**Kick-off: air-driven bellows pump for wet-process chemicals**

Customers who run wet benches and chemical supply cabinets need a small pump for HF, hydrochloric and sulphuric acid, ammonia, peroxide and pure water. Electric pumps are barred from these cabinets, and corroding metal spoils the baths. We plan an air-driven bellows pump, 300 a year, at a works cost of 900 euros or less.

**Performance**
- At least 10 L/min against 3 bar, on 7 bar house air.
- Runs on 2 to 7 bar of dry air. Stalls unharmed against a shut outlet and restarts by itself.
- Primes dry from 2 m below.
- Liquid at 10 to 90 C; users turn the air down to 2.5 bar at 90 C.
- 5 million cycles between overhauls.

**Purity and safety**
- No metal in the pump, no electricity, and no rubber or oil in the liquid.

**Fit**
- Liquid lines are 1/2 inch flared tube, 12.7 x 9.5 mm, both at the front: suction 34.5 mm above the deck, discharge 57 mm above that. No passage may have less area than the tube. Some sites fit their own 3/8 NPT connectors to the pump.
- Air supply is 1/4 NPT at the rear.
- The deck has two M10 bolts, 51 mm apart from front to rear. They must stay tight when the pump is removed; 150 mm is free behind it.
- Room with all fittings: 240 mm front to rear, 260 mm wide, 135 mm high. One person lifts it out at arm's length, so 4 kg at most.

**Means**
We have saws, lathes, mills, plastic welding, thermoforming, printers, a warm-bending bench and a clean assembly room. Our suppliers cover injection and compression moulding, rubber, technical ceramics, sheet work and catalogue fittings.

## Design

**What the air and the liquid can do to it**

Four cases matter. At a stall, air and liquid both stand at 7 bar and load the housing. With the air off and liquid trapped at 7 bar, the bellows try to stretch. With air on and the outlet open, the folds carry the difference. At 90 C everything is softer, but the air is down to 2.5 bar.

A single bellows needs something to pull it open for suction, and air only pushes. A spring strong enough, without metal, is a part I do not want. Two bellows on one shaft return each other, and one delivers while the other fills. Side by side, two 110 mm chambers would fit in 260 mm, but the tie between the heads would have to run around the pressure housings. I put them in line, with a straight shaft through a central block.

The folds are 73 mm outside and 56 mm inside, so the mean diameter is 64.5 mm and the area about 3,270 mm². The shaft takes 150 mm² of that, so a 14 mm stroke gives 2 x 14 x 3,120 mm³ = 0.087 L a cycle, and 10 L/min takes about 115 cycles a minute at that full stroke.

**Folds that must bend but not burst**

PTFE withstands the whole list of chemicals at 90 C, but it cannot be injection moulded. The bellows are therefore turned from billet, with grooves cut by blades: 25 grooves, 0.9 mm wide and 7.1 mm deep, leaving 0.8 mm walls. The depth is eight blade widths, which a blade can still hold. From mid-stroke each of the 24 walls bends by only 7/24 = 0.29 mm, so a groove's mouth closes by at most 0.58 of its 0.9 mm.

Such thin walls cannot bear 7 bar alone. I estimate 4 bar as their limit at 40 C, with about 9 MPa in the walls, close to yield. So the air is metered: the sleeve of the air valve has one 1.9 mm supply hole, which feeds the chamber so slowly that its pressure stays low while the liquid gives way. I estimate 3.8 bar or less across the folds while the pump cycles. That is too close to an estimated limit to count as a pass; the redrawn folds described at the end must give a margin.

With liquid at 7 bar and no air, the shaft is pulled by 0.7 x (3,270 - 150) = 2.2 kN. Its M12 ends are 9.8 mm across at the relief, or 75 mm², which gives 29 MPa. PTFE would yield at a third of that, and strong sulphuric acid attacks PEEK. PCTFE yields at 35 to 40 MPa when cold, but heat, creep and the thread's notch take from that, so the neck must be worked out for all three, and thickened if it falls short. The 24 mm PTFE boss round each end sees 2,200/339 = 6.5 MPa, not far from its yield, so its creep under a held load is to be calculated and this case tested.

**Four balls that must stand upright**

The check balls close by weight and back flow. Four separate bores would need four plugs, each a possible leak. I stack suction below discharge in two 30 mm bores, which also suits ports 57 mm apart. Each PTFE ball, a bought 5/8 inch one, is shut between a seat and a cage pressed together, so a valve comes out as one cartridge. The ball lifts 3.3 mm; the gap round it is about 77 mm², against 71 mm² in the tube.

Two galleries drilled from the front join both stacks to the 3/8 NPT ports. The stack stands 0.2 mm proud of its space, and a top plug nips its five joints.

Dead space spoils dry suction. The bush that carries the shaft therefore continues into the bellows as a 52 mm plug and takes up about 50 mL, more than one stroke. Liquid passes a ring channel in its foot and two pockets, at the top and bottom of the bellows, so gas and dregs are swept out. A lip on each bush, 0.08 mm tight on the shaft, separates the two sides. No rubber is wetted: the flange of the bellows seals with a PTFE tongue, 0.08 mm tight in its step.

**Reversing without a switch**

A pilot valve on the shaft would sit between two wet bellows, one worn seal away from acid. I put the pilot on the dry side. A hollow PEEK rod stands on each chamber's floor, and a PTFE guide in the bellows head caps it. The guide slips off 2 mm before full compression, and drive air passes through the rod to one end of the spool.

The spool is 11.98 mm in a 12 mm bore, without seals. At 2 bar the pilot pushes it with up to 0.2 x 113 = 23 N, once its end has left the plug. Its middle land is 1.7 mm wide, narrower than the supply hole, so it cannot stop with the supply shut. A 0.5 mm latch hole leads live air behind it to finish the throw. When the air goes off, the spool drops onto the lower plug, ready to start. The price is a small steady loss of air through the latch and a 1 mm bleed. Spool and sleeve are alumina, pressed, cut green, fired and ground, so neither has threads.

**Housing, weight and money**

The chambers touch only air and fumes. In PTFE the pair would weigh about 0.9 kg more and take the pump from 3.2 to about 4.1 kg, over the limit, and the bar costs far more. They are turned from PP. At a stall, 7 bar on the 78 mm seal diameter pulls each with 3.3 kN, carried by about 13 mm of full M85 x 2 thread. A shoulder stops the chamber on the block; this sets the nip on the flange and the angle of the drive port, so each chamber is tried in its block and marked before drilling.

At 300 a year I machine the rest too. The block is milled from sintered PTFE, its recesses bored on the lathe. The air valve body is milled PP, with each gallery drilled from a face and five of them plugged. Bushes, plugs, seats, cages, connectors, nuts and rods are turned. PFA air tubes are bent warm. Compression fittings, PEEK screws, PVDF plugs, mufflers and the FKM rings on the air side are bought.

The base is a milled PP plate with a T-slot. It stays bolted down; the pump slides on from behind and one side screw locks it.

**Building it**

Valve cartridges go in first, then the top plugs. One bush, the shaft and the second bush follow, then the bellows, the pilot guides with their rings, and the chambers with their rods, then the elbows. The air valve is assembled apart and screwed to the rear. Its fittings, the formed tubes and the connectors come last. The pump meets its base on site.

**Check against the brief**

- 10 L/min against 3 bar: to be tested; I estimate 13 to 15.5.
- Air at 2 to 7 bar: at 2 bar the head gets 650 N, against about 140 N from the folds. Starting, stalling and restarting are to be tested. Stalling unharmed is not met above about 4 bar: if the air is then shut off, the trapped liquid overloads the folds.
- Dry priming from 2 m: to be tested; estimate 3.5 m.
- 90 C at 2.5 bar: not shown. By the estimate above, the walls see 9 x 2.5/4 = 5.6 MPa, at or above PTFE's yield at that heat. The redrawn folds must bear this case too, and then be tested.
- 5 million cycles: to be tested, and the largest risk, since the folds work near yield. The redraw must bring that stress down first.
- No metal, electricity, or wetted rubber or oil: met.
- Passages: met by area; the connector's 9.65 mm bore has 73 mm², against 71 in the tube.
- Liquid ports: met, at 34.5 and 91.5 mm above the deck, 3/8 NPT in the block. The flare ends still need a trial with real tube.
- Air supply: 1/4 NPT at the rear, met. Pipe-tap drills are up to 0.4 mm over the standard's, and 0.6 mm at the supply; the blunt crests rely on tape.
- Deck bolts: spacing met, at 51 mm, and they stay in place; the pump slides back about 95 mm to come free, of the 150 available. The 3.5 mm of PP under their washers creeps, so a torque that keeps them tight, or a stiffer seat, has yet to be found.
- Room: met as drawn, at about 215 x 236 x 121 mm with tubes fitted, in 240 x 260 x 135; this leaves 35 mm behind the air valve for the site's own supply fitting. The redrawn folds may take up to 12 mm more on each side.
- Mass: met, at about 3.2 kg against 4.
- 900 euros: not costed, so not shown; machining hours, material and bought parts must be priced before release. PP for the chambers, air valve body and base, no moulds, and catalogue fittings serve it.

Weak spots remain. The folds do not survive 7 bar of air against an open outlet with the shaft at rest on its stop, as when a pilot tube comes off. Liquid held at 7 bar with the air off also exceeds their 4 bar. Either burst can spray acid, from the liquid line or through the air valve's mufflers, so before release the folds must be redrawn to bear 7 bar at 40 C from both sides with a margin, and samples loaded to bursting with water at that heat, some from outside and others from inside. The model does not have this change yet: it still shows the folds that I estimate to bear only 4 bar. Stiffer folds may cost stroke, width, life and force to spare at 2 bar. The folds do not drain by themselves and must be flushed before service. Plugs, connectors and flare nuts need retightening once the PTFE has settled, with the acid rinsed out and the pressure let off.

design.py (build123d, millimetres) builds the pieces and their assembly, and ends with product, the parts list, where each made piece names the folder of its shop programs. Its other words: bodies: what moves as one, the first standing still; joins: how the copies of a body hold; joints: a tree, each at 0 in the pose drawn; holds_by: the pair that keeps a setting, or hand, or load; stops: copies that meet at the end of a range; springs: their two ends; order: each copy with the way it comes from, and how far; show: about six seconds of the product at work; stands: false if it is held, hung or bolted down; mounted: what a wall, door or bench holds; in_place: wound, tied or threaded where it sits; yearly: how many are made in a year; spec: the ratings, loads, sizes and flows of such a product. Part 1 of 2:

FILE: design.py
"""Air-driven, double-acting PTFE bellows pump: 7 bar when cold, 0.08 L a cycle, no metal."""
from math import atan2, cos, degrees, hypot, radians, sin, sqrt, tan

from build123d import *


# Threads: major diameter, pitch
NPT_1_8, NPT_1_4, NPT_3_8 = (10.24, 0.941), (13.61, 1.411), (17.05, 1.411)  # NPT to ASME B1.20.1, at the hand-tight plane, which is the port's face
PIPE_TAPER = 1 / 16  # on the diameter; the ports are cut with taper taps and drawn plain, and all pipe threads take PTFE tape
PIPE_DRILLS = {NPT_1_8: 8.75, NPT_1_4: 11.5, NPT_3_8: 14.9}  # up to 0.4 over the standard's, which blunts the crests but leaves the flanks
FLARE_THREAD = (19.05, 1.27)  # 3/4-20 UNEF
NUT_THREAD = (11.1, 1.27)  # 7/16-20 UNF
CHAMBER_THREAD, TOP_THREAD, END_THREAD, BUSH_THREAD = (85, 2), (34, 1.5), (27, 1.5), (20, 1.5)
SHAFT_THREAD, GUIDE_THREAD, ROD_THREAD, M5, M6 = (12, 1.5), (16, 1), (8, 1), (5, 0.8), (6, 1)

EDGE = 0.5  # lead-in chamfers
SEAL_GRIP = 0.08  # interference of the PTFE tongues, lips and seats, on the diameter

# Centre block, from the axis of the bellows
AXIS_Z = 65
FRONT, REAR, TOP, BOTTOM, SIDE, BLOCK_CHAMFER = 56, -49, 56, -49, 41, 3.5
INLET_Z, PORT_SPACING = -30.5, 57
PORT_ZS = (INLET_Z, INLET_Z + PORT_SPACING)
PORT_TAP, GALLERY_D = 11.5, 10
STACK_X = 25
STACK_D, STACK_FLOOR, RISER_D, RISER_DEPTH = 30, -22, 15, 86.5  # the riser leaves a ledge under the seat for a puller
RECESS_Y, RECESS_D, STEP_Y, STEP_D, STEP_LEAD = 19, 82.8, 21, 78, 0.3
RELIEF_Y, RELIEF_D, RELIEF_W = 21.5, 85.5, 3
CROSS_X, CROSS_Z, CROSS_D, CROSS_DEPTH = 19, -4, 11, 12  # from each stack to the ring channel of its shaft bush
SWEEP_Z, SWEEP_D, SWEEP_DEPTH = 25.5, 18, 7  # pockets from that channel to the top and bottom of the bellows
SHAFT_HOLE, SHAFT_BORE, RUN_PLAY, BUSH_TAP = 14.5, 14, 0.1, 10
SHAFT_D = SHAFT_BORE - RUN_PLAY

# Shaft bush, from the floor of the recess: bearing, lip seal, and a body that fills the bellows' dead space
BUSH_D, BUSH_L, BUSH_ROOM, BUSH_WEB, BUSH_SHANK = 52, 36, 27, 3, 8.5
LIP_D, LIP_L, LIP_LAND = 15.4, 3, 1.5
CHANNEL_DS, CHANNEL_DEPTH, BUSH_PINS = (33, 49), 6, 40

# Base, and the two rails under the block that slide into it
BASE_L, BASE_W, BASE_H, BASE_R, BASE_CHAMFER = 111, 60, AXIS_Z + BOTTOM, 2, 1
CHANNEL_W, CHANNEL_FLOOR, RAIL_GAP, RAIL_FRONT = 36, 9, 22, 51
SLOT_W, SLOT_H, SLOT_FRONT, SLOT_R, SLIDE_PLAY = 44, 3.5, 50, 10, 0.15
RAIL_REAR, TONGUE_FRONT, TONGUE_R, RAIL_LEAD = -44, 41.5, 6, 2
RAIL_H, TONGUE_H = BASE_H - CHANNEL_FLOOR - SLIDE_PLAY, SLOT_H - 2 * SLIDE_PLAY
RAIL_Y, TONGUE_Y = CHANNEL_W / 2 - SLIDE_PLAY, SLOT_W / 2 - SLIDE_PLAY
ANCHOR_D, ANCHOR_SPACING, ANCHOR_SINK = 11, 51, (25, 5.5)  # for M10 bolts, ISO 4017 or 4762, on ISO 7089 washers
ANCHOR_XS = [REAR + (BASE_L + s * ANCHOR_SPACING) / 2 for s in (-1, 1)]
LOCK_X, LOCK_Z, LOCK_L, LOCK_TAP, LOCK_HOLE = -30, 10.5, 16, 17.5, 6.6  # the lock screw keys the far rail both ways

# Check valves
BALL_D, SEAT_H, SEAT_CONE = 15.875, 6, 1.5
SEAT_CUP = (27, 2.5)  # it centres and grips the cage, so that each valve is one cartridge
CAGE_H, CAGE_BORE, CAGE_MOUTH, CAGE_STOP, CAGE_THROAT, CAGE_PLAY = 23.1, 16.3, (21, 4), 13.8, 11, 0.2
WAIST_D, WAIST_ZS = 25, (3, 19)
WINDOWS = ((9.5, 6.5), (7, 16.5))  # diameter and height: out below the lifted ball, in again above it
TOP_PLUG_H, TOP_NOSE_H, TOP_TAP, STACK_LEAD = 20, 8, 12, 1
TOP_CUP = (25, 4)  # the plug's nose is a hollow tongue, which the pressure spreads in the bore
TOP_GRIP = 0.25  # its interference on the diameter, which follows the bore as that swells and creeps
# The plug has no shoulder: it is screwed down until it nips the five joints of its stack
NIP = (2 * (SEAT_H + CAGE_H) - (TOP - TOP_PLUG_H - STACK_FLOOR)) / 5
SEAT_ZS = (STACK_FLOOR - NIP, STACK_FLOOR + SEAT_H + CAGE_H - 3 * NIP)
BALL_Z = SEAT_H - SEAT_CONE - GALLERY_D / 2 + BALL_D / sqrt(2)
BALL_LIFT = SEAT_H - NIP + CAGE_STOP - BALL_Z - sqrt(BALL_D ** 2 - CAGE_THROAT ** 2) / 2
PIN_D, TOP_PINS, END_PINS = 3, 17, 20
TOP_PIN_DEPTH, END_PIN_DEPTH, PIN_DEPTH = 8, 5, 3

# Bellows, from the face of its flange; its tongue is tight in the block's step, and pressure spreads it there
FLANGE_D, FLANGE_H, FLANGE_NIP, SKIRT_ID, SKIRT_H = 82.5, 2.5, 0.03, 75, 1.9
FOLD_OD, FOLD_ID, FOLDS, FOLD_WALL, FOLD_GAP, CREST_WALL, CREST_R = 73, 56, 12, 0.8, 0.9, 1.4, 1
HEAD_H, HEAD_RIM, PAD_D, HEAD_PINS, STROKE = 8, 6, 40, 50, 14
BOSS_D, BOSS_Z, BOSS_R, SHAFT_TAP, SHAFT_END = 24, 9, 5, 18, 17
FOLD_PITCH = 2 * (FOLD_WALL + FOLD_GAP)
FOLD_DEPTH = (FOLD_OD - FOLD_ID) / 2 - CREST_WALL
HEAD_Z = FLANGE_H + FOLDS * FOLD_PITCH + FOLD_GAP
BELLOWS_L = HEAD_Z + HEAD_H
FLANGE_Y = STEP_Y - FLANGE_NIP
HEAD_Y = FLANGE_Y + BELLOWS_L
SHAFT_SHOULDER, SHAFT_TIP = FLANGE_Y + BOSS_Z, FLANGE_Y + BOSS_Z + SHAFT_END

# Air chamber, from its rim. Its shoulder seats on the block, which sets both the flange's nip and the angle of its holes
CHAMBER_D, CHAMBER_END, CHAMBER_CHAMFER = 110, 94, 3
SPANNER_D, SPANNER_CIRCLE, SPANNER_SINK, DRIVE_R = 6.5, 76, 7.3, 36
CHAMBER_BORE, SPANNER_DEPTH, DRIVE_TAP, PILOT_TAP = 75, 8, 12.5, 7
RIM_GROOVE = (78, 1.15)  # an O-ring on the dry side seals the air and follows the flange as it settles
RIM_Y = FLANGE_Y + FLANGE_H - FLANGE_NIP
FLOOR_Y = HEAD_Y + STROKE / 2
CHAMBER_L, CHAMBER_DEPTH, SPIGOT_L = CHAMBER_END - RIM_Y, FLOOR_Y - RIM_Y, SIDE - RIM_Y

# Pilot: a hollow rod stands on the chamber's floor; the guide in the bellows' head slips off it near the end of the stroke
ROD_BORE, ROD_NOSE, ROD_SHANK, ROD_PLAY, OVERTRAVEL = 3, (4.2, 1.5), 5.5, 0.03, 2
COLLAR_AF, COLLAR_D, COLLAR_H = 10, 11, 3
GUIDE_BORE, GUIDE_MOUTH, GUIDE_LEAD, GUIDE_TAP, GUIDE_H, GUIDE_SLOT = 6, (12, 3.5), (8, 5), 4.5, 6.1, (2, 1.5)
GUIDE_GROOVE, SOCKET_D = 10, 7
CORD, GROOVE_W, GROOVE_DEPTH = 1.5, 2, 1.3
PILOT_RING, SLEEVE_RING = 7.5, 19
ROD_D = GUIDE_BORE - ROD_PLAY
ROD_L = GUIDE_LEAD[1] + STROKE - OVERTRAVEL + ROD_NOSE[1]
SOCKET_STEPS = ((GUIDE_GROOVE, GUIDE_H + GROOVE_W + 0.1), (SOCKET_D, ROD_L + 0.5))

# Flare connector for 1/2 inch tube, from the block's face; nut, from its open end
CONNECTOR_AF, CONNECTOR_D, HEX_ZS, HEX_BEVEL = 26, 29, (2.5, 14.5), 2
CONNECTOR_IN, CONNECTOR_BORE, THREAD_END, FLARE_D, FLARE_END = 10, 9.65, 29, 14, 39
FLARE_NUT_AT, FLARE_NUT_L, FLARE_NUT_AF, FLARE_NUT_D = 18, 24, 25, 28.5
NOSE_D, NOSE_L, NUT_BEVEL, FLARE_NUT_BORE = 24, 2.5, 1.5, 13
FLARE_NUT_TAP, FLARE_CONE = 13, 1.5
PIPE_WEDGE = 2.4  # how far the connector's taper is driven past hand-tight
CONE_APEX = FLARE_END - FLARE_CONE + FLARE_D / 2 - FLARE_NUT_AT

# Air valve, from the middle of the sleeve
VALVE_X, VALVE_Z, VALVE_H, VALVE_REAR, VALVE_CHAMFER = -79, 74, 90, -25, 1.5
VALVE_FRONT = REAR - VALVE_X
END_HEAD_D, END_SINK_D = 31, 31.3
END_HEAD_H, END_PLUG_H = 2, 10
VALVE_BORE, SPOOL_BORE, SPOOL_PLAY, PORT_PITCH, SHIFT = 22, 12, 0.02, 10, 7
RING_ROOM_D, RING_ROOM_W, PILOT_ROOM_Z = 31, 4, 34
RING_LEAD = (22.8, 1.6)  # a lead-in at every edge that the sleeve's O-rings pass
SLEEVE_L = VALVE_H - 2 * END_PLUG_H
SLEEVE_PORTS = [k * PORT_PITCH for k in range(-2, 3)]  # exhaust, near drive, supply, far drive, exhaust
SLEEVE_GROOVES = [(k + 0.5) * PORT_PITCH for k in range(-3, 3)]
SLEEVE_HOLE_D, SLEEVE_MOUTH, NOTCH_W, NOTCH_H = 3, 13, 4, 3
METER_D = 1.9  # one supply hole meters the air, which spares the folds when the outlet is wide open
STEM_D, LAND_W, LAND_END = 7, 1.7, 29  # the middle land is narrower than the supply hole, so it never shuts it
SPOOL_END_D = 10  # broad ends spread the spool's blow on the plugs, and leave a ring for the pilot air
LAND_START = 2 * PORT_PITCH - SLEEVE_HOLE_D / 2
LATCH_D, LATCH_BORE, LATCH_Z = 0.5, 2.5, 15
FITTING_X, PILOT_Z, DRIVE_Z = -15, 34.5, -12
BLEED_D, AIR_TAP, SUPPLY_TAP, STOPPER_L, STOPPER_SUNK, STOPPER_TAP = 1, 8.5, 10, 6.35, 1, 8.8
SUPPLY_DRILL = 11.7  # 0.6 over the standard's
PILOT_RISER_Y, DRIVE_CROSS_Y, DRIVE_RISER_X, DRIVE_RISER_Y, EXHAUST_ZS = 19, 27, 8, 23.5, (-22, 22)
SCREW_YZS = [(y, z) for y in (-35, 35) for z in (-38, 21)]
SCREW_L, SCREW_HOLE, SCREW_SINK, SCREW_TAP = 40, 5.5, (9, 25), 11.3
X, Y, Z = Vector(1, 0, 0), Vector(0, 1, 0), Vector(0, 0, 1)
# Ports: mouth, way in, thread, its depth, and the gallery behind it (diameter, depth)
AIR_PORTS = [
    ((FITTING_X, -SIDE, PILOT_Z), Y, NPT_1_8, AIR_TAP, (4, SIDE)),
    ((FITTING_X, -SIDE, DRIVE_Z), Y, NPT_1_8, AIR_TAP, (5, SIDE)),
    ((FITTING_X, SIDE, PILOT_Z), -Y, NPT_1_8, AIR_TAP, (3, SIDE - PILOT_RISER_Y)),
    ((FITTING_X, SIDE, DRIVE_Z), -Y, NPT_1_8, AIR_TAP, (5, SIDE - DRIVE_CROSS_Y)),
    # Supply and exhausts
    ((VALVE_REAR, 0, 0), X, NPT_1_4, SUPPLY_TAP, None),
    *[((VALVE_REAR, 0, z), X, NPT_1_8, SUPPLY_TAP, None) for z in EXHAUST_ZS],
]
# Stoppered galleries: the far pilot goes down to the spool's foot, the far drive up to its port
STOPPED_PORTS = [(at, way, NPT_1_8, STOPPER_TAP, gallery) for at, way, gallery in (
    ((FITTING_X, PILOT_RISER_Y, -VALVE_H / 2), Z, (7, VALVE_H / 2 + PILOT_Z + 2)),
    ((VALVE_FRONT, RING_ROOM_D / 2, 0.5 - PILOT_ROOM_Z), -X, (4, VALVE_FRONT - FITTING_X)),
    ((VALVE_FRONT, DRIVE_CROSS_Y, DRIVE_Z), -X, (4.5, VALVE_FRONT - FITTING_X)),
    ((DRIVE_RISER_X, DRIVE_RISER_Y, -VALVE_H / 2), Z, (7, VALVE_H / 2 + PORT_PITCH + 3)),
    ((DRIVE_RISER_X, SIDE, PORT_PITCH), -Y, (5, SIDE - VALVE_BORE / 2 - 1)),
)]

# Air lines: 6 x 4 tube in compression fittings
TUBE_D, TUBE_WALL, TUBE_IN = 6, 1, 12
NUT_L, NUT_D, NUT_RIBS, NUT_FLUTE_R, NUT_THREAD_L = 15.5, 15, 18.5, 12, 8
ELBOW_H, ELBOW_D, ELBOW_BALL, ELBOW_NUT_AT = 14.5, 11.5, 13, 15.5
STRAIGHT_AF, STRAIGHT_HEX, STRAIGHT_NUT_AT = 15.88, (1, 6.5), 8.5
SMALL_IN, LARGE_IN = 6.5, 9  # engagement of 1/8 and 1/4 NPT
MUFFLER_D, MUFFLER_L = 13, 11
# Height of the elbow, height of the fitting, radius and angle of the first bend
PILOT_LINE, DRIVE_LINE = (AXIS_Z, PILOT_Z, 32, 45), (AXIS_Z - DRIVE_R, DRIVE_Z, 20, 36)


def turned(*points, mode=Mode.ADD):
    """Revolves an outline of (diameter, z) corners about z."""
    with BuildSketch(Plane.XZ) as outline:
        Polygon(*[(d / 2, z) for d, z in points], align=None)
    revolve(outline.sketch, Axis.Z, mode=mode)


def rod(d, z0, z1, mode=Mode.ADD):
    with Locations((0, 0, (z0 + z1) / 2)):
        Cylinder(d / 2, abs(z1 - z0), mode=mode)


def hole(at, way, d, depth, point=True):
    """A hole from its mouth inward, with a drill's point or a flat floor."""
    tip = d / 2 / tan(radians(59)) if point else 0
    plane = Plane(at, z_dir=way)
    with BuildSketch(Plane(at, x_dir=plane.x_dir, z_dir=-plane.y_dir)) as half:
        Polygon((0, 0), (d / 2, 0), (d / 2, depth), (0, depth + tip), align=None)
    revolve(half.sketch, Axis(at, way), mode=Mode.SUBTRACT)


def lead_in(at, way, mouth, d, depth):
    """A cone from a wider mouth down to a bore."""
    with Locations(Plane(at, z_dir=way).offset(depth / 2)):
        Cone(mouth / 2, d / 2, depth, mode=Mode.SUBTRACT)


def cross_holes(d, z, across):
    for way in (X, Y):
        hole(Z * z - way * across, way, d, 2 * across)


def core(thread):
    """The tap drill."""
    return PIPE_DRILLS.get(thread, round(thread[0] - thread[1], 1))


def lead(thread):
    """The room under a tap's tip."""
    return round(1.6 * thread[1], 1)


def root(thread):
    """The diameter of an outside thread's relief."""
    return round(thread[0] - 1.5 * thread[1], 1)


def tapped(at, way, thread, depth):
    hole(at, way, core(thread), depth + lead(thread), point=False)
    hole(at, way, thread[0], depth, point=False)


def male(thread, tip, shoulder):
    """Corners of an outside thread, from its chamfered tip to the relief at its shoulder."""
    d, pitch = thread
    way = 1 if shoulder > tip else -1
    relief = shoulder - way * max(2, 1.5 * pitch)
    return [(root(thread), tip), (d, tip + way * (d - root(thread)) / 2), (d, relief), (root(thread), relief), (root(thread), shoulder)]


def pipe_nose(thread, engaged, shoulder):
    """Corners of an outside pipe thread, which wedges in a port whose face lies at z = 0."""
    d, pitch = thread
    return [(d - 2 * pitch, -engaged), *[(d + (z + PIPE_WEDGE) * PIPE_TAPER, z) for z in (pitch - engaged, shoulder)]]


def flats(af, z0, z1):
    with BuildSketch(Plane.XY.offset(z0)) as waste:
        Circle(af)
        RegularPolygon(af / 2, 6, major_radius=False, mode=Mode.SUBTRACT)
    extrude(waste.sketch, z1 - z0, mode=Mode.SUBTRACT)


def on_circle(d, count, z):
    return [(p.position.X, p.position.Y, z) for p in PolarLocations(d / 2, count)]


def rail_outline():
    """Both rails from below, with the tongues that hook into the base."""
    half = [(RAIL_FRONT, RAIL_Y - RAIL_LEAD), (RAIL_FRONT - RAIL_LEAD, RAIL_Y), (TONGUE_FRONT + TONGUE_Y - RAIL_Y, RAIL_Y),
            (TONGUE_FRONT, TONGUE_Y), (RAIL_REAR, TONGUE_Y)]
    return half + [(x, -y) for x, y in reversed(half)]


def make_centre_block():
    with BuildPart() as block:
        with Locations((REAR, -SIDE, BOTTOM)):
            Box(FRONT - REAR, 2 * SIDE, TOP - BOTTOM, align=Align.MIN)
        chamfer(block.edges().filter_by(Axis.Y).group_by(Axis.Z)[-1], BLOCK_CHAMFER)
        # Rails
        with BuildSketch(Plane.XY.offset(BOTTOM - RAIL_H)) as rails:
            Polygon(*rail_outline(), align=None)
            fillet(rails.vertices().group_by(Axis.X)[2], TONGUE_R)
            Rectangle(2 * BASE_L, RAIL_GAP, mode=Mode.SUBTRACT)
        extrude(amount=RAIL_H)
        with BuildSketch(Plane.XY.offset(BOTTOM)):
            Rectangle(2 * BASE_L, BASE_W)
            Rectangle(2 * BASE_L, 2 * RAIL_Y, mode=Mode.SUBTRACT)
        extrude(amount=TONGUE_H - RAIL_H, mode=Mode.SUBTRACT)
        hole((LOCK_X, SIDE, LOCK_Z - AXIS_Z), -Y, LOCK_HOLE, SIDE)
        for s in (-1, 1):
            # Stepped recess for the bellows' flange and the chamber
            hole((0, s * SIDE, 0), -s * Y, RECESS_D, SIDE - STEP_Y, point=False)
            hole((0, s * SIDE, 0), -s * Y, STEP_D, SIDE - RECESS_Y, point=False)
            lead_in((0, s * STEP_Y, 0), -s * Y, STEP_D + 2 * STEP_LEAD, STEP_D, STEP_LEAD)
            hole((0, s * SIDE, 0), -s * Y, CHAMBER_THREAD[0], SPIGOT_L, point=False)
            hole((0, s * RELIEF_Y, 0), s * Y, RELIEF_D, RELIEF_W, point=False)
            tapped((0, s * RECESS_Y, 0), -s * Y, BUSH_THREAD, BUSH_TAP)
            for z in (-SWEEP_Z, SWEEP_Z):
                hole((0, s * RECESS_Y, z), -s * Y, SWEEP_D, SWEEP_DEPTH, point=False)
            # Bore for two check valves, and its way into the bellows
            mouth = (-s * STACK_X, 0, TOP)
            tapped(mouth, -Z, TOP_THREAD, TOP_TAP)
            hole(mouth, -Z, STACK_D, TOP - STACK_FLOOR, point=False)
            lead_in(Vector(mouth) - Z * (TOP_TAP + lead(TOP_THREAD)), -Z, STACK_D + STACK_LEAD, STACK_D, STACK_LEAD / 2 / tan(radians(30)))
            hole(mouth, -Z, RISER_D, RISER_DEPTH)
            hole((-s * CROSS_X, s * RECESS_Y, CROSS_Z), -s * Y, CROSS_D, CROSS_DEPTH)
        hole((0, -SIDE, 0), Y, SHAFT_HOLE, 2 * SIDE)
        # Inlet and outlet, 3/8 NPT
        for z in PORT_ZS:
            tapped((FRONT, 0, z), -X, NPT_3_8, PORT_TAP)
            hole((FRONT, 0, z), -X, GALLERY_D, FRONT + STACK_X)
        for y, z in SCREW_YZS:
            tapped((REAR, y, z + VALVE_Z - AXIS_Z), X, M5, SCREW_TAP)
    return block.part


def make_base():
    with BuildPart() as base:
        with BuildSketch():
            with Locations((REAR + BASE_L / 2, 0)):
                RectangleRounded(BASE_L, BASE_W, BASE_R)
            with Locations(*[(x, 0) for x in ANCHOR_XS]):
                Circle(ANCHOR_D / 2, mode=Mode.SUBTRACT)
        extrude(amount=BASE_H)
        chamfer(base.faces().sort_by(Axis.Z)[0].outer_wire().edges(), BASE_CHAMFER)
        with BuildSketch(Plane.XY.offset(CHANNEL_FLOOR)):
            Rectangle(2 * BASE_L, CHANNEL_W)
        extrude(amount=BASE_H, mode=Mode.SUBTRACT)
        chamfer(base.edges().filter_by(Axis.Z).group_by(Axis.X)[0].sort_by(Axis.Y)[1:3], RAIL_LEAD)
        for x in ANCHOR_XS:
            hole((x, 0, CHANNEL_FLOOR), -Z, *ANCHOR_SINK, point=False)
        # T-slot, open at the rear; its front end stops the tongues
        with BuildSketch(Plane.XY.offset(CHANNEL_FLOOR)):
            with Locations((SLOT_FRONT - BASE_L, 0)):
                RectangleRounded(2 * BASE_L, SLOT_W, SLOT_R)
        extrude(amount=SLOT_H, mode=Mode.SUBTRACT)
        tapped((LOCK_X, BASE_W / 2, LOCK_Z), -Y, M6, LOCK_TAP)
    return base.part


def make_air_chamber():
    with BuildPart() as chamber:
        turned((CHAMBER_BORE, 0), *male(CHAMBER_THREAD, 0, SPIGOT_L), (CHAMBER_D, SPIGOT_L), (CHAMBER_D, CHAMBER_L),
               (0, CHAMBER_L), (0, CHAMBER_DEPTH), (CHAMBER_BORE, CHAMBER_DEPTH))
        chamfer(chamber.edges().filter_by(GeomType.CIRCLE).sort_by(Axis.Z)[-1], CHAMBER_CHAMFER)
        hole((0, 0, 0), Z, *RIM_GROOVE, point=False)
        Hole(ROD_THREAD[0] / 2)
        tapped((0, 0, CHAMBER_L), -Z, NPT_1_8, PILOT_TAP)
        tapped((0, -DRIVE_R, CHAMBER_L), -Z, NPT_1_4, DRIVE_TAP)
        for at in on_circle(SPANNER_CIRCLE, 6, CHAMBER_L):
            hole(at, -Z, SPANNER_D, SPANNER_DEPTH)
            with Locations(at):
                CounterSinkHole(SPANNER_D / 2, SPANNER_SINK / 2, SPANNER_DEPTH, 90)
    return chamber.part


def make_bellows():
    inner, outer, skirt = FOLD_ID / 2, FOLD_OD / 2, (STEP_D + SEAL_GRIP) / 2
    with BuildPart() as bellows:
        with BuildSketch(Plane.XZ) as wall:
            Polygon((inner, 0), (SKIRT_ID / 2, 0), (SKIRT_ID / 2, -SKIRT_H), (skirt, -SKIRT_H), (skirt, 0),
                    (FLANGE_D / 2, 0), (FLANGE_D / 2, FLANGE_H), (outer, FLANGE_H), (outer, HEAD_Z + HEAD_RIM), (PAD_D / 2, BELLOWS_L),
                    (0, BELLOWS_L), (0, BOSS_Z), (BOSS_D / 2, BOSS_Z), (BOSS_D / 2, HEAD_Z), (inner, HEAD_Z), align=None)
            fillet(wall.vertices().sort_by_distance((BOSS_D / 2, HEAD_Z))[0], BOSS_R)
            # Round-rooted grooves, from outside and inside in turn
            with Locations(*[((outer, inner)[k % 2], FLANGE_H + (FOLD_GAP + k * FOLD_PITCH) / 2) for k in range(2 * FOLDS + 1)]):
                SlotOverall(2 * FOLD_DEPTH, FOLD_GAP, mode=Mode.SUBTRACT)
            for r, skip in ((outer, EDGE), (inner, FOLD_PITCH / 2 + EDGE)):
                fillet([v for v in wall.vertices() if round(v.X, 3) == r and FLANGE_H + skip < v.Y < HEAD_Z - skip], CREST_R)
        revolve(axis=Axis.Z)
        tapped((0, 0, BOSS_Z), Z, SHAFT_THREAD, SHAFT_TAP)
        # On the air side, a blind socket for the pilot's guide, ring and rod
        tapped((0, 0, BELLOWS_L), -Z, GUIDE_THREAD, GUIDE_TAP)
        for step in SOCKET_STEPS:
            hole((0, 0, BELLOWS_L), -Z, *step, point=False)
        for at in on_circle(HEAD_PINS, 2, BELLOWS_L):
            hole(at, -Z, PIN_D, PIN_DEPTH)
    return bellows.part


def make_link_shaft():
    end = [(0, SHAFT_TIP), *male(SHAFT_THREAD, SHAFT_TIP, SHAFT_SHOULDER), (SHAFT_D - EDGE, SHAFT_SHOULDER), (SHAFT_D, SHAFT_SHOULDER - 2 * EDGE)]
    with BuildPart() as shaft:
        turned(*end, *[(d, -z) for d, z in reversed(end)])
    return shaft.part


def bush_bore():
    """From the outer end: room for the bellows' boss, the bearing, and the lip that hugs the shaft."""
    tip, tight = -BUSH_SHANK - LIP_L, SHAFT_D - SEAL_GRIP
    return [(BUSH_ROOM, BUSH_L), (BUSH_ROOM, BUSH_WEB), (SHAFT_BORE, BUSH_WEB), (SHAFT_BORE, -BUSH_SHANK), (tight, tip + LIP_LAND), (tight, tip)]


def make_shaft_bush():
    with BuildPart() as bush:
        # The lip faces the other bellows, whose pressure closes it on the shaft
        turned((LIP_D, -BUSH_SHANK - LIP_L), (LIP_D, -BUSH_SHANK), *male(BUSH_THREAD, -BUSH_SHANK, 0), (BUSH_D, 0), (BUSH_D, BUSH_L), *bush_bore())
        # All liquid passes this ring channel, so each stroke sweeps gas from the bellows' top and dregs from its bottom
        with BuildSketch():
            Circle(CHANNEL_DS[1] / 2)
            Circle(CHANNEL_DS[0] / 2, mode=Mode.SUBTRACT)
        extrude(amount=CHANNEL_DEPTH, mode=Mode.SUBTRACT)
        for at in on_circle(BUSH_PINS, 2, BUSH_L):
            hole(at, -Z, PIN_D, PIN_DEPTH)
    return bush.part


def make_valve_seat():
    with BuildPart() as seat:
        rod(STACK_D + SEAL_GRIP, 0, SEAT_H + SEAT_CUP[1])
        chamfer(seat.edges().sort_by(Axis.Z)[0], EDGE)
        hole((0, 0, SEAT_H), Z, *SEAT_CUP, point=False)
        with Locations((0, 0, SEAT_H)):
            CounterSinkHole(GALLERY_D / 2, GALLERY_D / 2 + SEAT_CONE, counter_sink_angle=90)
    return seat.part


def make_valve_cage():
    d, foot, (low, high) = STACK_D - CAGE_PLAY, SEAT_CUP[0] + SEAL_GRIP, WAIST_ZS
    with BuildPart() as cage:
        turned((foot - EDGE, 0), (foot, EDGE), (foot, low), (WAIST_D, low), (WAIST_D, high), (d, high), (d, CAGE_H), (CAGE_THROAT, CAGE_H),
               (CAGE_THROAT, CAGE_STOP), (CAGE_BORE, CAGE_STOP), (CAGE_BORE, CAGE_MOUTH[1]), (CAGE_MOUTH[0], 0))
        # The posts between the windows guide the ball
        for window in WINDOWS:
            cross_holes(*window, STACK_D)
    return cage.part


def top_nose():
    """The top plug's tongue and the start of its thread."""
    d, tight = TOP_THREAD[0], STACK_D + TOP_GRIP
    return [(STACK_D - EDGE, 0), (tight, 2 * EDGE), (tight, TOP_NOSE_H), (root(TOP_THREAD), TOP_NOSE_H), (d, TOP_NOSE_H + 1)]


def make_top_plug():
    with BuildPart() as plug:
        turned((0, 0), *top_nose(), (TOP_THREAD[0], TOP_PLUG_H), (0, TOP_PLUG_H))
        hole((0, 0, 0), Z, *TOP_CUP, point=False)
        chamfer(plug.edges().filter_by(GeomType.CIRCLE).sort_by(Axis.Z)[-1], EDGE)
        for at in on_circle(TOP_PINS, 4, TOP_PLUG_H):
            hole(at, -Z, PIN_D, TOP_PIN_DEPTH)
    return plug.part


def make_connector():
    (low, high), face = HEX_ZS, CONNECTOR_D - 2 * HEX_BEVEL
    with BuildPart() as connector:
        turned((0, -CONNECTOR_IN), *pipe_nose(NPT_3_8, CONNECTOR_IN, low),
               (face, low), (CONNECTOR_D, low + HEX_BEVEL), (CONNECTOR_D, high - HEX_BEVEL), (face, high),
               *reversed(male(FLARE_THREAD, THREAD_END, high)), (FLARE_D, THREAD_END),
               (FLARE_D, FLARE_END - FLARE_CONE), (FLARE_D - 2 * FLARE_CONE, FLARE_END), (0, FLARE_END))
        flats(CONNECTOR_AF, low, high)
        Hole(CONNECTOR_BORE / 2)
    return connector.part


def make_flare_nut():
    hex_end = FLARE_NUT_L - NOSE_L
    with BuildPart() as nut:
        turned((0, 0), (NOSE_D, 0), (FLARE_NUT_D, NUT_BEVEL), (FLARE_NUT_D, hex_end - NUT_BEVEL), (NOSE_D, hex_end),
               (NOSE_D, FLARE_NUT_L), (0, FLARE_NUT_L))
        flats(FLARE_NUT_AF, 0, hex_end)
        # The cone squeezes the flared tube onto the connector's nose
        room = core(FLARE_THREAD)
        turned((0, 0), (room, 0), (room, CONE_APEX - room / 2), (FLARE_NUT_BORE, CONE_APEX - FLARE_NUT_BORE / 2),
               (FLARE_NUT_BORE, FLARE_NUT_L), (0, FLARE_NUT_L), mode=Mode.SUBTRACT)
        tapped((0, 0, 0), Z, FLARE_THREAD, FLARE_NUT_TAP)
        chamfer(nut.edges().filter_by(GeomType.CIRCLE).group_by(Axis.Z)[-1], EDGE)
    return nut.part


def make_pilot_rod():
    with BuildPart() as pilot:
        turned((0, ROD_SHANK), *male(ROD_THREAD, ROD_SHANK, 0), (COLLAR_D, 0), (COLLAR_D, -COLLAR_H), (ROD_D, -COLLAR_H),
               (ROD_D, ROD_NOSE[1] - ROD_L), (ROD_NOSE[0], -ROD_L), (0, -ROD_L))
        flats(COLLAR_AF, -COLLAR_H, 0)
        Hole(ROD_BORE / 2)
    return pilot.part


def guide_outside():
    """From the thin sleeve, which the O-ring presses on the rod, to the thread's outer end."""
    d, nose = GUIDE_THREAD[0], root(GUIDE_THREAD)
    return [(PILOT_RING, -GUIDE_H - GROOVE_W), (PILOT_RING, -GUIDE_H), (nose, -GUIDE_H), (nose, -GUIDE_TAP - EDGE), (d, EDGE - GUIDE_TAP), (d, 0)]


def guide_mouth():
    """Room for the rod's collar, and the lead-in for its nose."""
    (d, depth), (wide, edge) = GUIDE_MOUTH, GUIDE_LEAD
    return [(d, 0), (d, -depth), (wide, -depth), (GUIDE_BORE, -edge)]


def make_pilot_guide():
    with BuildPart() as guide:
        turned(*guide_outside(), *guide_mouth(), (GUIDE_BORE, -GUIDE_H - GROOVE_W))
        Box(2 * GUIDE_THREAD[0], GUIDE_SLOT[0], 2 * GUIDE_SLOT[1], mode=Mode.SUBTRACT)
    return guide.part


def bore_edges():
    """The lower edge of each land in the sleeve's bore."""
    return [2 * lead(END_THREAD) - SLEEVE_L / 2, *[z + RING_ROOM_W / 2 for z in SLEEVE_PORTS]]


def make_valve_body():
    with BuildPart() as body:
        with Locations(((VALVE_FRONT + VALVE_REAR) / 2, 0, 0)):
            Box(VALVE_FRONT - VALVE_REAR, 2 * SIDE, VALVE_H)
        chamfer(body.edges().filter_by(Axis.Y).group_by(Axis.X)[0], VALVE_CHAMFER)
        Hole(VALVE_BORE / 2)
        for s in (-1, 1):
            hole((0, 0, s * VALVE_H / 2), -s * Z, END_SINK_D, END_HEAD_H, point=False)
            tapped((0, 0, s * VALVE_H / 2), -s * Z, END_THREAD, END_PLUG_H + lead(END_THREAD))
            for z in bore_edges():
                lead_in((0, 0, s * z), s * Z, RING_LEAD[0], VALVE_BORE, RING_LEAD[1])
        for z in (*SLEEVE_PORTS, -PILOT_ROOM_Z, PILOT_ROOM_Z):
            rod(RING_ROOM_D, z - RING_ROOM_W / 2, z + RING_ROOM_W / 2, Mode.SUBTRACT)
        for at, way, thread, depth, gallery in AIR_PORTS + STOPPED_PORTS:
            tapped(at, way, thread, depth)
            if gallery:
                hole(at, way, *gallery)
        hole((VALVE_REAR, 0, 0), X, SUPPLY_DRILL, SUPPLY_TAP + lead(NPT_1_4), point=False)
        # Bleeds empty the idle end room, and keep the latch's pressure far under the pilot's
        for z in (-PILOT_ROOM_Z, PILOT_ROOM_Z):
            hole((VALVE_REAR, 0, z), X, BLEED_D, SUPPLY_TAP)
        for y, z in SCREW_YZS:
            hole((VALVE_REAR, y, z), X, SCREW_HOLE, VALVE_FRONT - VALVE_REAR)
            hole((VALVE_REAR, y, z), X, *SCREW_SINK, point=False)
    return body.part


def ring_groove(d, z):
    low, high = z - GROOVE_W / 2, z + GROOVE_W / 2
    turned((d, low), (2 * d, low), (2 * d, high), (d, high), mode=Mode.SUBTRACT)


def make_sleeve(stock=0):
    with BuildPart() as sleeve:
        Cylinder((VALVE_BORE - RUN_PLAY) / 2 + stock, SLEEVE_L + 2 * stock)
        Hole(SPOOL_BORE / 2 - stock)
        for z in SLEEVE_GROOVES:
            ring_groove(VALVE_BORE - 2 * (GROOVE_DEPTH - stock), z)
        hole((0, 0, 0), -X, METER_D, VALVE_BORE)
        for z in filter(None, SLEEVE_PORTS):
            cross_holes(SLEEVE_HOLE_D, z, VALVE_BORE)
        for s in (-1, 1):
            turned((0, s * SLEEVE_L), (SLEEVE_MOUTH, s * SLEEVE_L), (SLEEVE_MOUTH, s * (SLEEVE_L / 2 - NOTCH_H - 0.2)),
                   (0, s * (SLEEVE_L / 2 - NOTCH_H - 0.2 - SLEEVE_MOUTH / 2)), mode=Mode.SUBTRACT)
        # Notches let pilot air behind the spool
        with Locations((0, 0, -SLEEVE_L / 2), (0, 0, SLEEVE_L / 2)):
            Box(2 * VALVE_BORE, NOTCH_W, 2 * NOTCH_H, mode=Mode.SUBTRACT)
    return sleeve.part


def make_spool(stock=0):
    """It runs free, and drops onto the lower end plug when the air is off."""
    d, end = SPOOL_BORE - SPOOL_PLAY + 2 * stock, (SLEEVE_L - SHIFT) / 2 + stock
    with BuildPart() as spool:
        Cylinder(STEM_D / 2, 2 * end)
        Cylinder(d / 2, LAND_W)
        for s in (-1, 1):
            rod(d, s * LAND_START, s * LAND_END)
            rod(SPOOL_END_D, s * LAND_END, s * end)
            # Latch: live air from the fed side seeps behind the spool, finishes its throw and holds it until a pilot overrides it
            hole((0, 0, s * end), -s * Z, LATCH_BORE, end - LATCH_Z + 1)
            hole((0, 0, s * LATCH_Z), X, LATCH_D, STEM_D)
    return spool.part


def make_end_plug():
    neck = END_PLUG_H - END_HEAD_H
    with BuildPart() as plug:
        turned((0, 0), *male(END_THREAD, 0, neck), (END_HEAD_D, neck), (END_HEAD_D, END_PLUG_H), (0, END_PLUG_H))
        for at in on_circle(END_PINS, 4, END_PLUG_H):
            hole(at, -Z, PIN_D, END_PIN_DEPTH)
    return plug.part


def air_line(elbow_z, fitting_z, *_):
    """Reach and rise of the line from a chamber's elbow to its fitting on the air valve."""
    dx, dz = -VALVE_X - FITTING_X, VALVE_Z + fitting_z - elbow_z
    return hypot(dx, dz), degrees(atan2(dz, dx))


def tube_run(line):
    """A tube leaves the air valve in a tight bend and sweeps on to the elbow: both bends, and the last straight."""
    tight, angle = line[2:]
    across, along = sin(radians(angle)), cos(radians(angle))
    wide = (CHAMBER_END + ELBOW_H - SIDE - STRAIGHT_NUT_AT - NUT_L - tight * across) / (1 - across)
    last = air_line(*line)[0] - ELBOW_NUT_AT - NUT_L + TUBE_IN - tight * (1 - along) - wide * along
    return [(tight, angle), (wide, 90 - angle)], last


def make_tube(line):
    bends, last = tube_run(line)
    with BuildPart() as tube:
        with BuildLine():
            path = Line((0, 0), (TUBE_IN, 0))
            for radius, angle in bends:
                path = JernArc(path @ 1, path % 1, radius, angle)
            Line(path @ 1, path @ 1 + Y * last)
        with BuildSketch(Plane.YZ):
            Circle(TUBE_D / 2)
            Circle(TUBE_D / 2 - TUBE_WALL, mode=Mode.SUBTRACT)
        sweep()
    return tube.part


def make_pilot_tube():
    return make_tube(PILOT_LINE)


def make_drive_tube():
    return make_tube(DRIVE_LINE)


def make_elbow(thread, engaged):
    bore, leg = TUBE_D - 2 * TUBE_WALL, Plane((0, 0, ELBOW_H), z_dir=X)
    with BuildPart() as elbow:
        rod(thread[0], -engaged, 2)
        rod(min(thread[0], ELBOW_D) - 0.3, 0, ELBOW_H)
        with Locations(leg):
            Sphere(ELBOW_BALL / 2)
            rod(ELBOW_D, 0, ELBOW_NUT_AT - 2)
            rod(NUT_THREAD[0], 0, ELBOW_NUT_AT + NUT_THREAD_L)
            rod(bore, -bore / 2, ELBOW_NUT_AT + NUT_L, Mode.SUBTRACT)
            rod(TUBE_D, ELBOW_NUT_AT + NUT_L - TUBE_IN, ELBOW_NUT_AT + NUT_L, Mode.SUBTRACT)
        rod(bore + 1, -engaged, ELBOW_H + 1, Mode.SUBTRACT)
    return elbow.part


def make_straight_fitting():
    with BuildPart() as fitting:
        with BuildSketch(Plane.XY.offset(STRAIGHT_HEX[0])):
            RegularPolygon(STRAIGHT_AF / 2, 6, major_radius=False)
        extrude(amount=STRAIGHT_HEX[1] - STRAIGHT_HEX[0])
        rod(NPT_1_8[0], -SMALL_IN, STRAIGHT_HEX[0])
        rod(NUT_THREAD[0], STRAIGHT_HEX[1], STRAIGHT_NUT_AT + NUT_THREAD_L)
        Hole(TUBE_D / 2 - TUBE_WALL)
        rod(TUBE_D, STRAIGHT_NUT_AT + NUT_L - TUBE_IN, STRAIGHT_NUT_AT + NUT_L, Mode.SUBTRACT)
    return fitting.part


def make_tube_nut():
    with BuildPart() as nut:
        with BuildSketch():
            Circle(NUT_RIBS / 2)
            with PolarLocations(NUT_D / 2 + NUT_FLUTE_R, 6, start_angle=30):
                Circle(NUT_FLUTE_R, mode=Mode.SUBTRACT)
        extrude(amount=NUT_L)
        rod(NUT_D + 2, 0, 2)
        rod(NUT_THREAD[0], 0, NUT_THREAD_L + 1, Mode.SUBTRACT)
        Hole(TUBE_D / 2 - 0.02)  # its own sleeve grips the tube
    return nut.part


def make_muffler():
    with BuildPart() as muffler:
        rod(NPT_1_8[0], -SMALL_IN, 1)
        rod(MUFFLER_D, 1, MUFFLER_L)
        fillet(muffler.edges().sort_by(Axis.Z)[-1], 2)
        rod(MUFFLER_D / 2, -SMALL_IN, MUFFLER_L - 3, Mode.SUBTRACT)
    return muffler.part


def socket(af, z, depth):
    with BuildSketch(Plane.XY.offset(z)) as key:
        RegularPolygon(af / 2, 6, major_radius=False)
    extrude(key.sketch, -depth, mode=Mode.SUBTRACT)


def make_cap_screw(d, length, head, key):
    with BuildPart() as screw:
        rod(d, -length, 0)
        rod(head, 0, d)
        socket(key, d, d / 2)
    return screw.part


def make_stopper():
    with BuildPart() as stopper:
        rod(NPT_1_8[0], -STOPPER_L, 0)
        socket(4.76, 0, 3)
    return stopper.part


def make_ring(bore):
    with BuildPart() as ring:
        Torus((bore + CORD) / 2, CORD / 2)
    return ring.part


def make_ball():
    with BuildPart() as ball:
        Sphere(BALL_D / 2)
    return ball.part


def facing(at, way, turn=0):
    """A place whose z points along a level way; turn lifts its x from the level."""
    level = Y if abs(way.X) else -X
    return Plane(at, x_dir=level + Z * tan(radians(turn)), z_dir=way).location


def outward(s, y):
    """On the bellows' axis, on the near (-1) or far (1) side."""
    return Plane((0, s * y, AXIS_Z), x_dir=-s * X, z_dir=s * Y).location

if __name__ == "__main__":
    sides, valve = (-1, 1), Location((VALVE_X, 0, VALVE_Z))
    seats = [Location((-s * STACK_X, 0, AXIS_Z + z)) for s in sides for z in SEAT_ZS]
    lines = [(s, *line[:2]) for line in (PILOT_LINE, DRIVE_LINE) for s in sides]
    elbows = [facing((0, s * CHAMBER_END, ez), s * Y, air_line(ez, fz)[1]) for s, ez, fz in lines]
    fittings = [valve * facing((FITTING_X, s * SIDE, fz), s * Y) for s, ez, fz in lines]
    tubes = [valve * facing((FITTING_X, s * (SIDE + STRAIGHT_NUT_AT + NUT_L - TUBE_IN), fz), s * Y, air_line(ez, fz)[1])
             * Plane((0, 0, 0), x_dir=Z, z_dir=-Y).location for s, ez, fz in lines]
    chamber, bellows, pilot_rod, guide = make_air_chamber(), make_bellows(), make_pilot_rod(), make_pilot_guide()
    seat, cage, ball, top_plug, end_plug = make_valve_seat(), make_valve_cage(), make_ball(), make_top_plug(), make_end_plug()
    connector, flare_nut, pilot_tube, drive_tube = make_connector(), make_flare_nut(), make_pilot_tube(), make_drive_tube()
    pilot_elbow, drive_elbow = make_elbow(NPT_1_8, SMALL_IN), make_elbow(NPT_1_4, LARGE_IN)
    fitting, tube_nut, muffler, stopper = make_straight_fitting(), make_tube_nut(), make_muffler(), make_stopper()
    pilot_ring, sleeve_ring, rim_ring, bush = make_ring(PILOT_RING), make_ring(SLEEVE_RING), make_ring(CHAMBER_BORE), make_shaft_bush()
    valve_screw = make_cap_screw(M5[0], SCREW_L, 8.5, 4)
    assembly = Compound(children=[
        Location((0, 0, AXIS_Z)) * make_centre_block(),  # Centre block-1
        Location() * make_base(),  # Base-1
        facing((LOCK_X, BASE_W / 2, LOCK_Z), Y) * make_cap_screw(M6[0], LOCK_L, 10, 5),  # Lock screw-1
        *[at * seat for at in seats],  # Valve seat
        *[at * Pos(Z=BALL_Z) * ball for at in seats],  # Valve ball
        *[at * Pos(Z=SEAT_H - NIP) * cage for at in seats],  # Valve cage
        *[Location((x, 0, AXIS_Z + TOP - TOP_PLUG_H), turn) * top_plug for x, turn in ((STACK_X, 75), (-STACK_X, 25))],  # Top plug
        outward(1, 0) * make_link_shaft(),  # Link shaft-1
        *[outward(s, RECESS_Y) * bush for s in sides],  # Shaft bush
        *[outward(s, FLANGE_Y) * bellows for s in sides],  # Bellows
        *[outward(s, HEAD_Y) * guide for s in sides],  # Pilot guide
        *[outward(s, HEAD_Y - GUIDE_H - GROOVE_W / 2) * pilot_ring for s in sides],  # Pilot ring
        *[outward(s, FLOOR_Y) * pilot_rod for s in sides],  # Pilot rod
        *[outward(s, RIM_Y + RIM_GROOVE[1] / 2) * rim_ring for s in sides],  # Rim ring
        *[outward(s, RIM_Y) * chamber for s in sides],  # Air chamber
        *[facing((FRONT, 0, AXIS_Z + z), X, 30) * connector for z in PORT_ZS],  # Connector
        *[facing((FRONT + FLARE_NUT_AT, 0, AXIS_Z + z), X, turn) * flare_nut for z, turn in zip(PORT_ZS, (30, 0))],  # Flare nut
        valve * make_valve_body(),  # Valve body-1
        valve * make_sleeve(),  # Sleeve-1
        *[valve * Pos(Z=z) * sleeve_ring for z in SLEEVE_GROOVES],  # Sleeve ring
        valve * Pos(Z=-SHIFT / 2) * make_spool(),  # Spool-1
        *[valve * Rot(X=flip, Z=45) * Pos(Z=SLEEVE_L / 2) * end_plug for flip in (180, 0)],  # End plug
        *[valve * Plane(at, z_dir=-way).offset(-STOPPER_SUNK).location * stopper for at, way, *_ in STOPPED_PORTS],  # Gallery stopper
        *[valve * facing((VALVE_REAR, 0, z), -X) * muffler for z in EXHAUST_ZS],  # Muffler
        *[valve * facing((VALVE_REAR + SCREW_SINK[1], y, z), -X) * valve_screw for y, z in SCREW_YZS],  # Valve screw
        *[at * fitting for at in fittings],  # Straight fitting
        *[at * pilot_elbow for at in elbows[:2]],  # Pilot elbow
        *[at * drive_elbow for at in elbows[2:]],  # Drive elbow
        *[at * Pos(Z=STRAIGHT_NUT_AT) * tube_nut for at in fittings],  # Tube nut
        *[at * Pos(ELBOW_NUT_AT, 0, ELBOW_H) * Rot(Y=90) * tube_nut for at in elbows],  # Tube nut
        *[at * pilot_tube for at in tubes[:2]],  # Pilot tube
        *[at * drive_tube for at in tubes[2:]],  # Drive tube
    ])


def copies(name, *numbers):
    return [f"{name}-{n}" for n in numbers]


def threaded(size, start, end, outside=True):
    """A thread between two points, or two heights on the piece's axis."""
    start, end = [(0, 0, p) if isinstance(p, (int, float)) else tuple(p) for p in (start, end)]
    return {"male": outside, "d": size[0], "pitch": size[1], "from": start, "to": end}


def port(at, way, size, depth):
    return threaded(size, at, Vector(at) + way * depth, False)


def made(folder, material, finish, *threads, **more):
    return {"folder": folder, "material": material, "finish": finish, "threads": threads, **more}


def bought(name, material, finish, grams, *threads):
    return {"bought": name, "material": material, "finish": finish, "grams": grams, **({"threads": threads} if threads else {})}


def put(names, way, travel):
    return {"put": names, "from": tuple(way), "travel": travel}


WHITE, GREY, MILKY, IVORY, TAN = "#ececf4 plastic", "#8f8e86 plastic", "#cfcfdb plastic", "#d6d4ce plastic", "#b9a88c plastic"
BALLS = ("near suction", "near discharge", "far suction", "far discharge")
ELBOW_THREAD = threaded(NUT_THREAD, (ELBOW_NUT_AT - 2, 0, ELBOW_H), (ELBOW_NUT_AT + NUT_THREAD_L, 0, ELBOW_H))
MOUTHS = [(FRONT + FLARE_END - 2, 0, AXIS_Z + z) for z in PORT_ZS]

product = {
    "name": "PTFE bellows chemical pump",
    "yearly": 300,
    "pieces": {
        "Centre block": made("centre_block", "PTFE", WHITE,
                             *[port((0, s * SIDE, 0), -s * Y, CHAMBER_THREAD, SPIGOT_L) for s in (-1, 1)],
                             *[port((0, s * RECESS_Y, 0), -s * Y, BUSH_THREAD, BUSH_TAP) for s in (-1, 1)],
                             *[port((s * STACK_X, 0, TOP), -Z, TOP_THREAD, TOP_TAP) for s in (-1, 1)],
                             *[port((FRONT, 0, z), -X, NPT_3_8, PORT_TAP) for z in PORT_ZS]),
        "Base": made("base", "PP", IVORY),
        "Air chamber": made("air_chamber", "PP", GREY, threaded(CHAMBER_THREAD, 0, SPIGOT_L),
                            threaded(ROD_THREAD, CHAMBER_DEPTH, CHAMBER_L - PILOT_TAP - lead(NPT_1_8), False)),
        "Bellows": made("bellows", "PTFE", WHITE, port((0, 0, BOSS_Z), Z, SHAFT_THREAD, SHAFT_TAP), port((0, 0, BELLOWS_L), -Z, GUIDE_THREAD, GUIDE_TAP)),
        "Link shaft": made("link_shaft", "PCTFE", MILKY, *[threaded(SHAFT_THREAD, s * SHAFT_SHOULDER, s * SHAFT_TIP) for s in (-1, 1)]),
        "Shaft bush": made("shaft_bush", "PTFE", WHITE, threaded(BUSH_THREAD, -BUSH_SHANK, 0)),
        "Valve seat": made("valve_seat", "PTFE", WHITE),
        "Valve cage": made("valve_cage", "PTFE", WHITE),
        "Top plug": made("top_plug", "PTFE", WHITE, threaded(TOP_THREAD, TOP_NOSE_H, TOP_PLUG_H)),
        "Connector": made("connector", "PTFE", WHITE, threaded(NPT_3_8, -CONNECTOR_IN, 0), threaded(FLARE_THREAD, HEX_ZS[1], THREAD_END)),
        "Flare nut": made("flare_nut", "PTFE", WHITE, threaded(FLARE_THREAD, 0, FLARE_NUT_TAP, False)),
        "Pilot rod": made("pilot_rod", "PEEK", TAN, threaded(ROD_THREAD, 0, ROD_SHANK)),
        "Pilot guide": made("pilot_guide", "PTFE", WHITE, threaded(GUIDE_THREAD, -GUIDE_TAP, 0)),
        "Valve body": made("valve_body", "PP", MILKY, *[port((0, 0, s * VALVE_H / 2), -s * Z, END_THREAD, END_PLUG_H) for s in (-1, 1)],
                           *[port(*row[:4]) for row in AIR_PORTS + STOPPED_PORTS]),
        "Sleeve": made("sleeve", "ceramic Al2O3", "white ceramic"),
        "Spool": made("spool", "ceramic Al2O3", "white ceramic"),
        "End plug": made("end_plug", "PP", WHITE, threaded(END_THREAD, 0, END_PLUG_H - END_HEAD_H)),
        "Pilot tube": made("pilot_tube", "PFA", "#b4bedb plastic", flexible=True),
        "Drive tube": made("drive_tube", "PFA", "#b4bedb plastic", flexible=True),
        "Valve ball": bought("ground PTFE ball 5/8 inch", "PTFE", WHITE, 4.5),
        "Pilot elbow": bought("PFA compression elbow, 6 mm tube to 1/8 NPT", "PFA", MILKY, 8, threaded(NPT_1_8, -SMALL_IN, 2), ELBOW_THREAD),
        "Drive elbow": bought("PFA compression elbow, 6 mm tube to 1/4 NPT", "PFA", MILKY, 10, threaded(NPT_1_4, -LARGE_IN, 2), ELBOW_THREAD),
        "Straight fitting": bought("PFA compression connector, 6 mm tube to 1/8 NPT", "PFA", MILKY, 5, threaded(NPT_1_8, -SMALL_IN, STRAIGHT_HEX[0]),
                                   threaded(NUT_THREAD, STRAIGHT_HEX[1], STRAIGHT_NUT_AT + NUT_THREAD_L)),
        "Tube nut": bought("PFA compression nut with sleeve, 6 mm tube", "PFA", MILKY, 5, threaded(NUT_THREAD, 0, NUT_THREAD_L + 1, False)),
        "Muffler": bought("porous PE muffler 1/8 NPT", "HDPE", WHITE, 1, threaded(NPT_1_8, -SMALL_IN, 1)),
        "Valve screw": bought(f"ISO4762 M5x{SCREW_L}", "PEEK", TAN, 1),
        "Lock screw": bought("ISO4762 M6x16", "PEEK", TAN, 1.1),
        "Gallery stopper": bought("PVDF socket pipe plug 1/8 NPT", "PVDF", WHITE, 0.6, threaded(NPT_1_8, -STOPPER_L, 0)),
        "Pilot ring": bought(f"ORING {PILOT_RING}x{CORD}", "rubber FKM", "black rubber", 0.1),
        "Sleeve ring": bought(f"ORING {SLEEVE_RING}x{CORD}", "rubber FKM", "black rubber", 0.2),
        "Rim ring": bought(f"ORING {CHAMBER_BORE}x{CORD}", "rubber FKM", "black rubber", 0.8),
    },
    "bodies": {
        "frame": ["Centre block-1"],
        # Only a bellows' head travels: its flange is clamped between block and chamber, and its folds flex
        "shaft": ["Link shaft-1", *copies("Bellows", 1, 2), *copies("Pilot guide", 1, 2), *copies("Pilot ring", 1, 2)],
        "spool": ["Spool-1"],
        **{name: [f"Valve ball-{n}"] for n, name in enumerate(BALLS, 1)},
    },
    "joins": [
        # A seat's press fit seals; it is the top plug that holds the stack down
        *[[c, "Centre block-1", "press"] for c in copies("Valve seat", 1, 2, 3, 4)],
        *[[f"Valve cage-{n}", f"Valve seat-{n}", "press"] for n in (1, 2, 3, 4)],
        # The nut wedges its own sleeve onto the tube
        *[[f"Tube nut-{n}", tube, "clamp"] for n, tube in enumerate(2 * (copies("Pilot tube", 1, 2) + copies("Drive tube", 1, 2)), 1)],
    ],
    "joints": [
        {"name": "stroke", "type": "slide", "on": "frame", "moves": "shaft", "at": (0, 0, AXIS_Z), "axis": Y, "range": (-STROKE / 2, STROKE / 2), "holds_by": "load"},
        {"name": "shift", "type": "slide", "on": "frame", "moves": "spool", "at": (VALVE_X, 0, VALVE_Z), "axis": Z, "range": (0, SHIFT), "holds_by": "load"},
        *[{"name": name, "type": "slide", "on": "frame", "moves": name, "at": (STACK_X if n < 2 else -STACK_X, 0, AXIS_Z + SEAT_ZS[n % 2] + BALL_Z),
           "axis": Z, "range": (0, BALL_LIFT), "holds_by": "load"} for n, name in enumerate(BALLS)],
    ],
    "stops": [
        # A bellows' head, with the guide that lies flush in it, meets the chamber's floor
        {"joint": "stroke", "at": -STROKE / 2, "between": ["Pilot guide-1", "Air chamber-1"]},
        {"joint": "stroke", "at": STROKE / 2, "between": ["Pilot guide-2", "Air chamber-2"]},
        {"joint": "shift", "at": 0, "between": ["Spool-1", "End plug-1"]},
        {"joint": "shift", "at": SHIFT, "between": ["Spool-1", "End plug-2"]},
        *[{"joint": name, "at": at, "between": [f"Valve ball-{n}", f"{piece}-{n}"]}
          for n, name in enumerate(BALLS, 1) for at, piece in ((0, "Valve seat"), (BALL_LIFT, "Valve cage"))],
    ],
    # The folds are free at mid-stroke and work both ways, at about 10 N/mm; air returns the shaft
    "springs": [{"copy": f"Bellows-{n}", "from": ["frame", (0, s * FLANGE_Y, AXIS_Z)], "to": ["shaft", (0, s * HEAD_Y, AXIS_Z)]}
                for n, s in ((1, -1), (2, 1))],
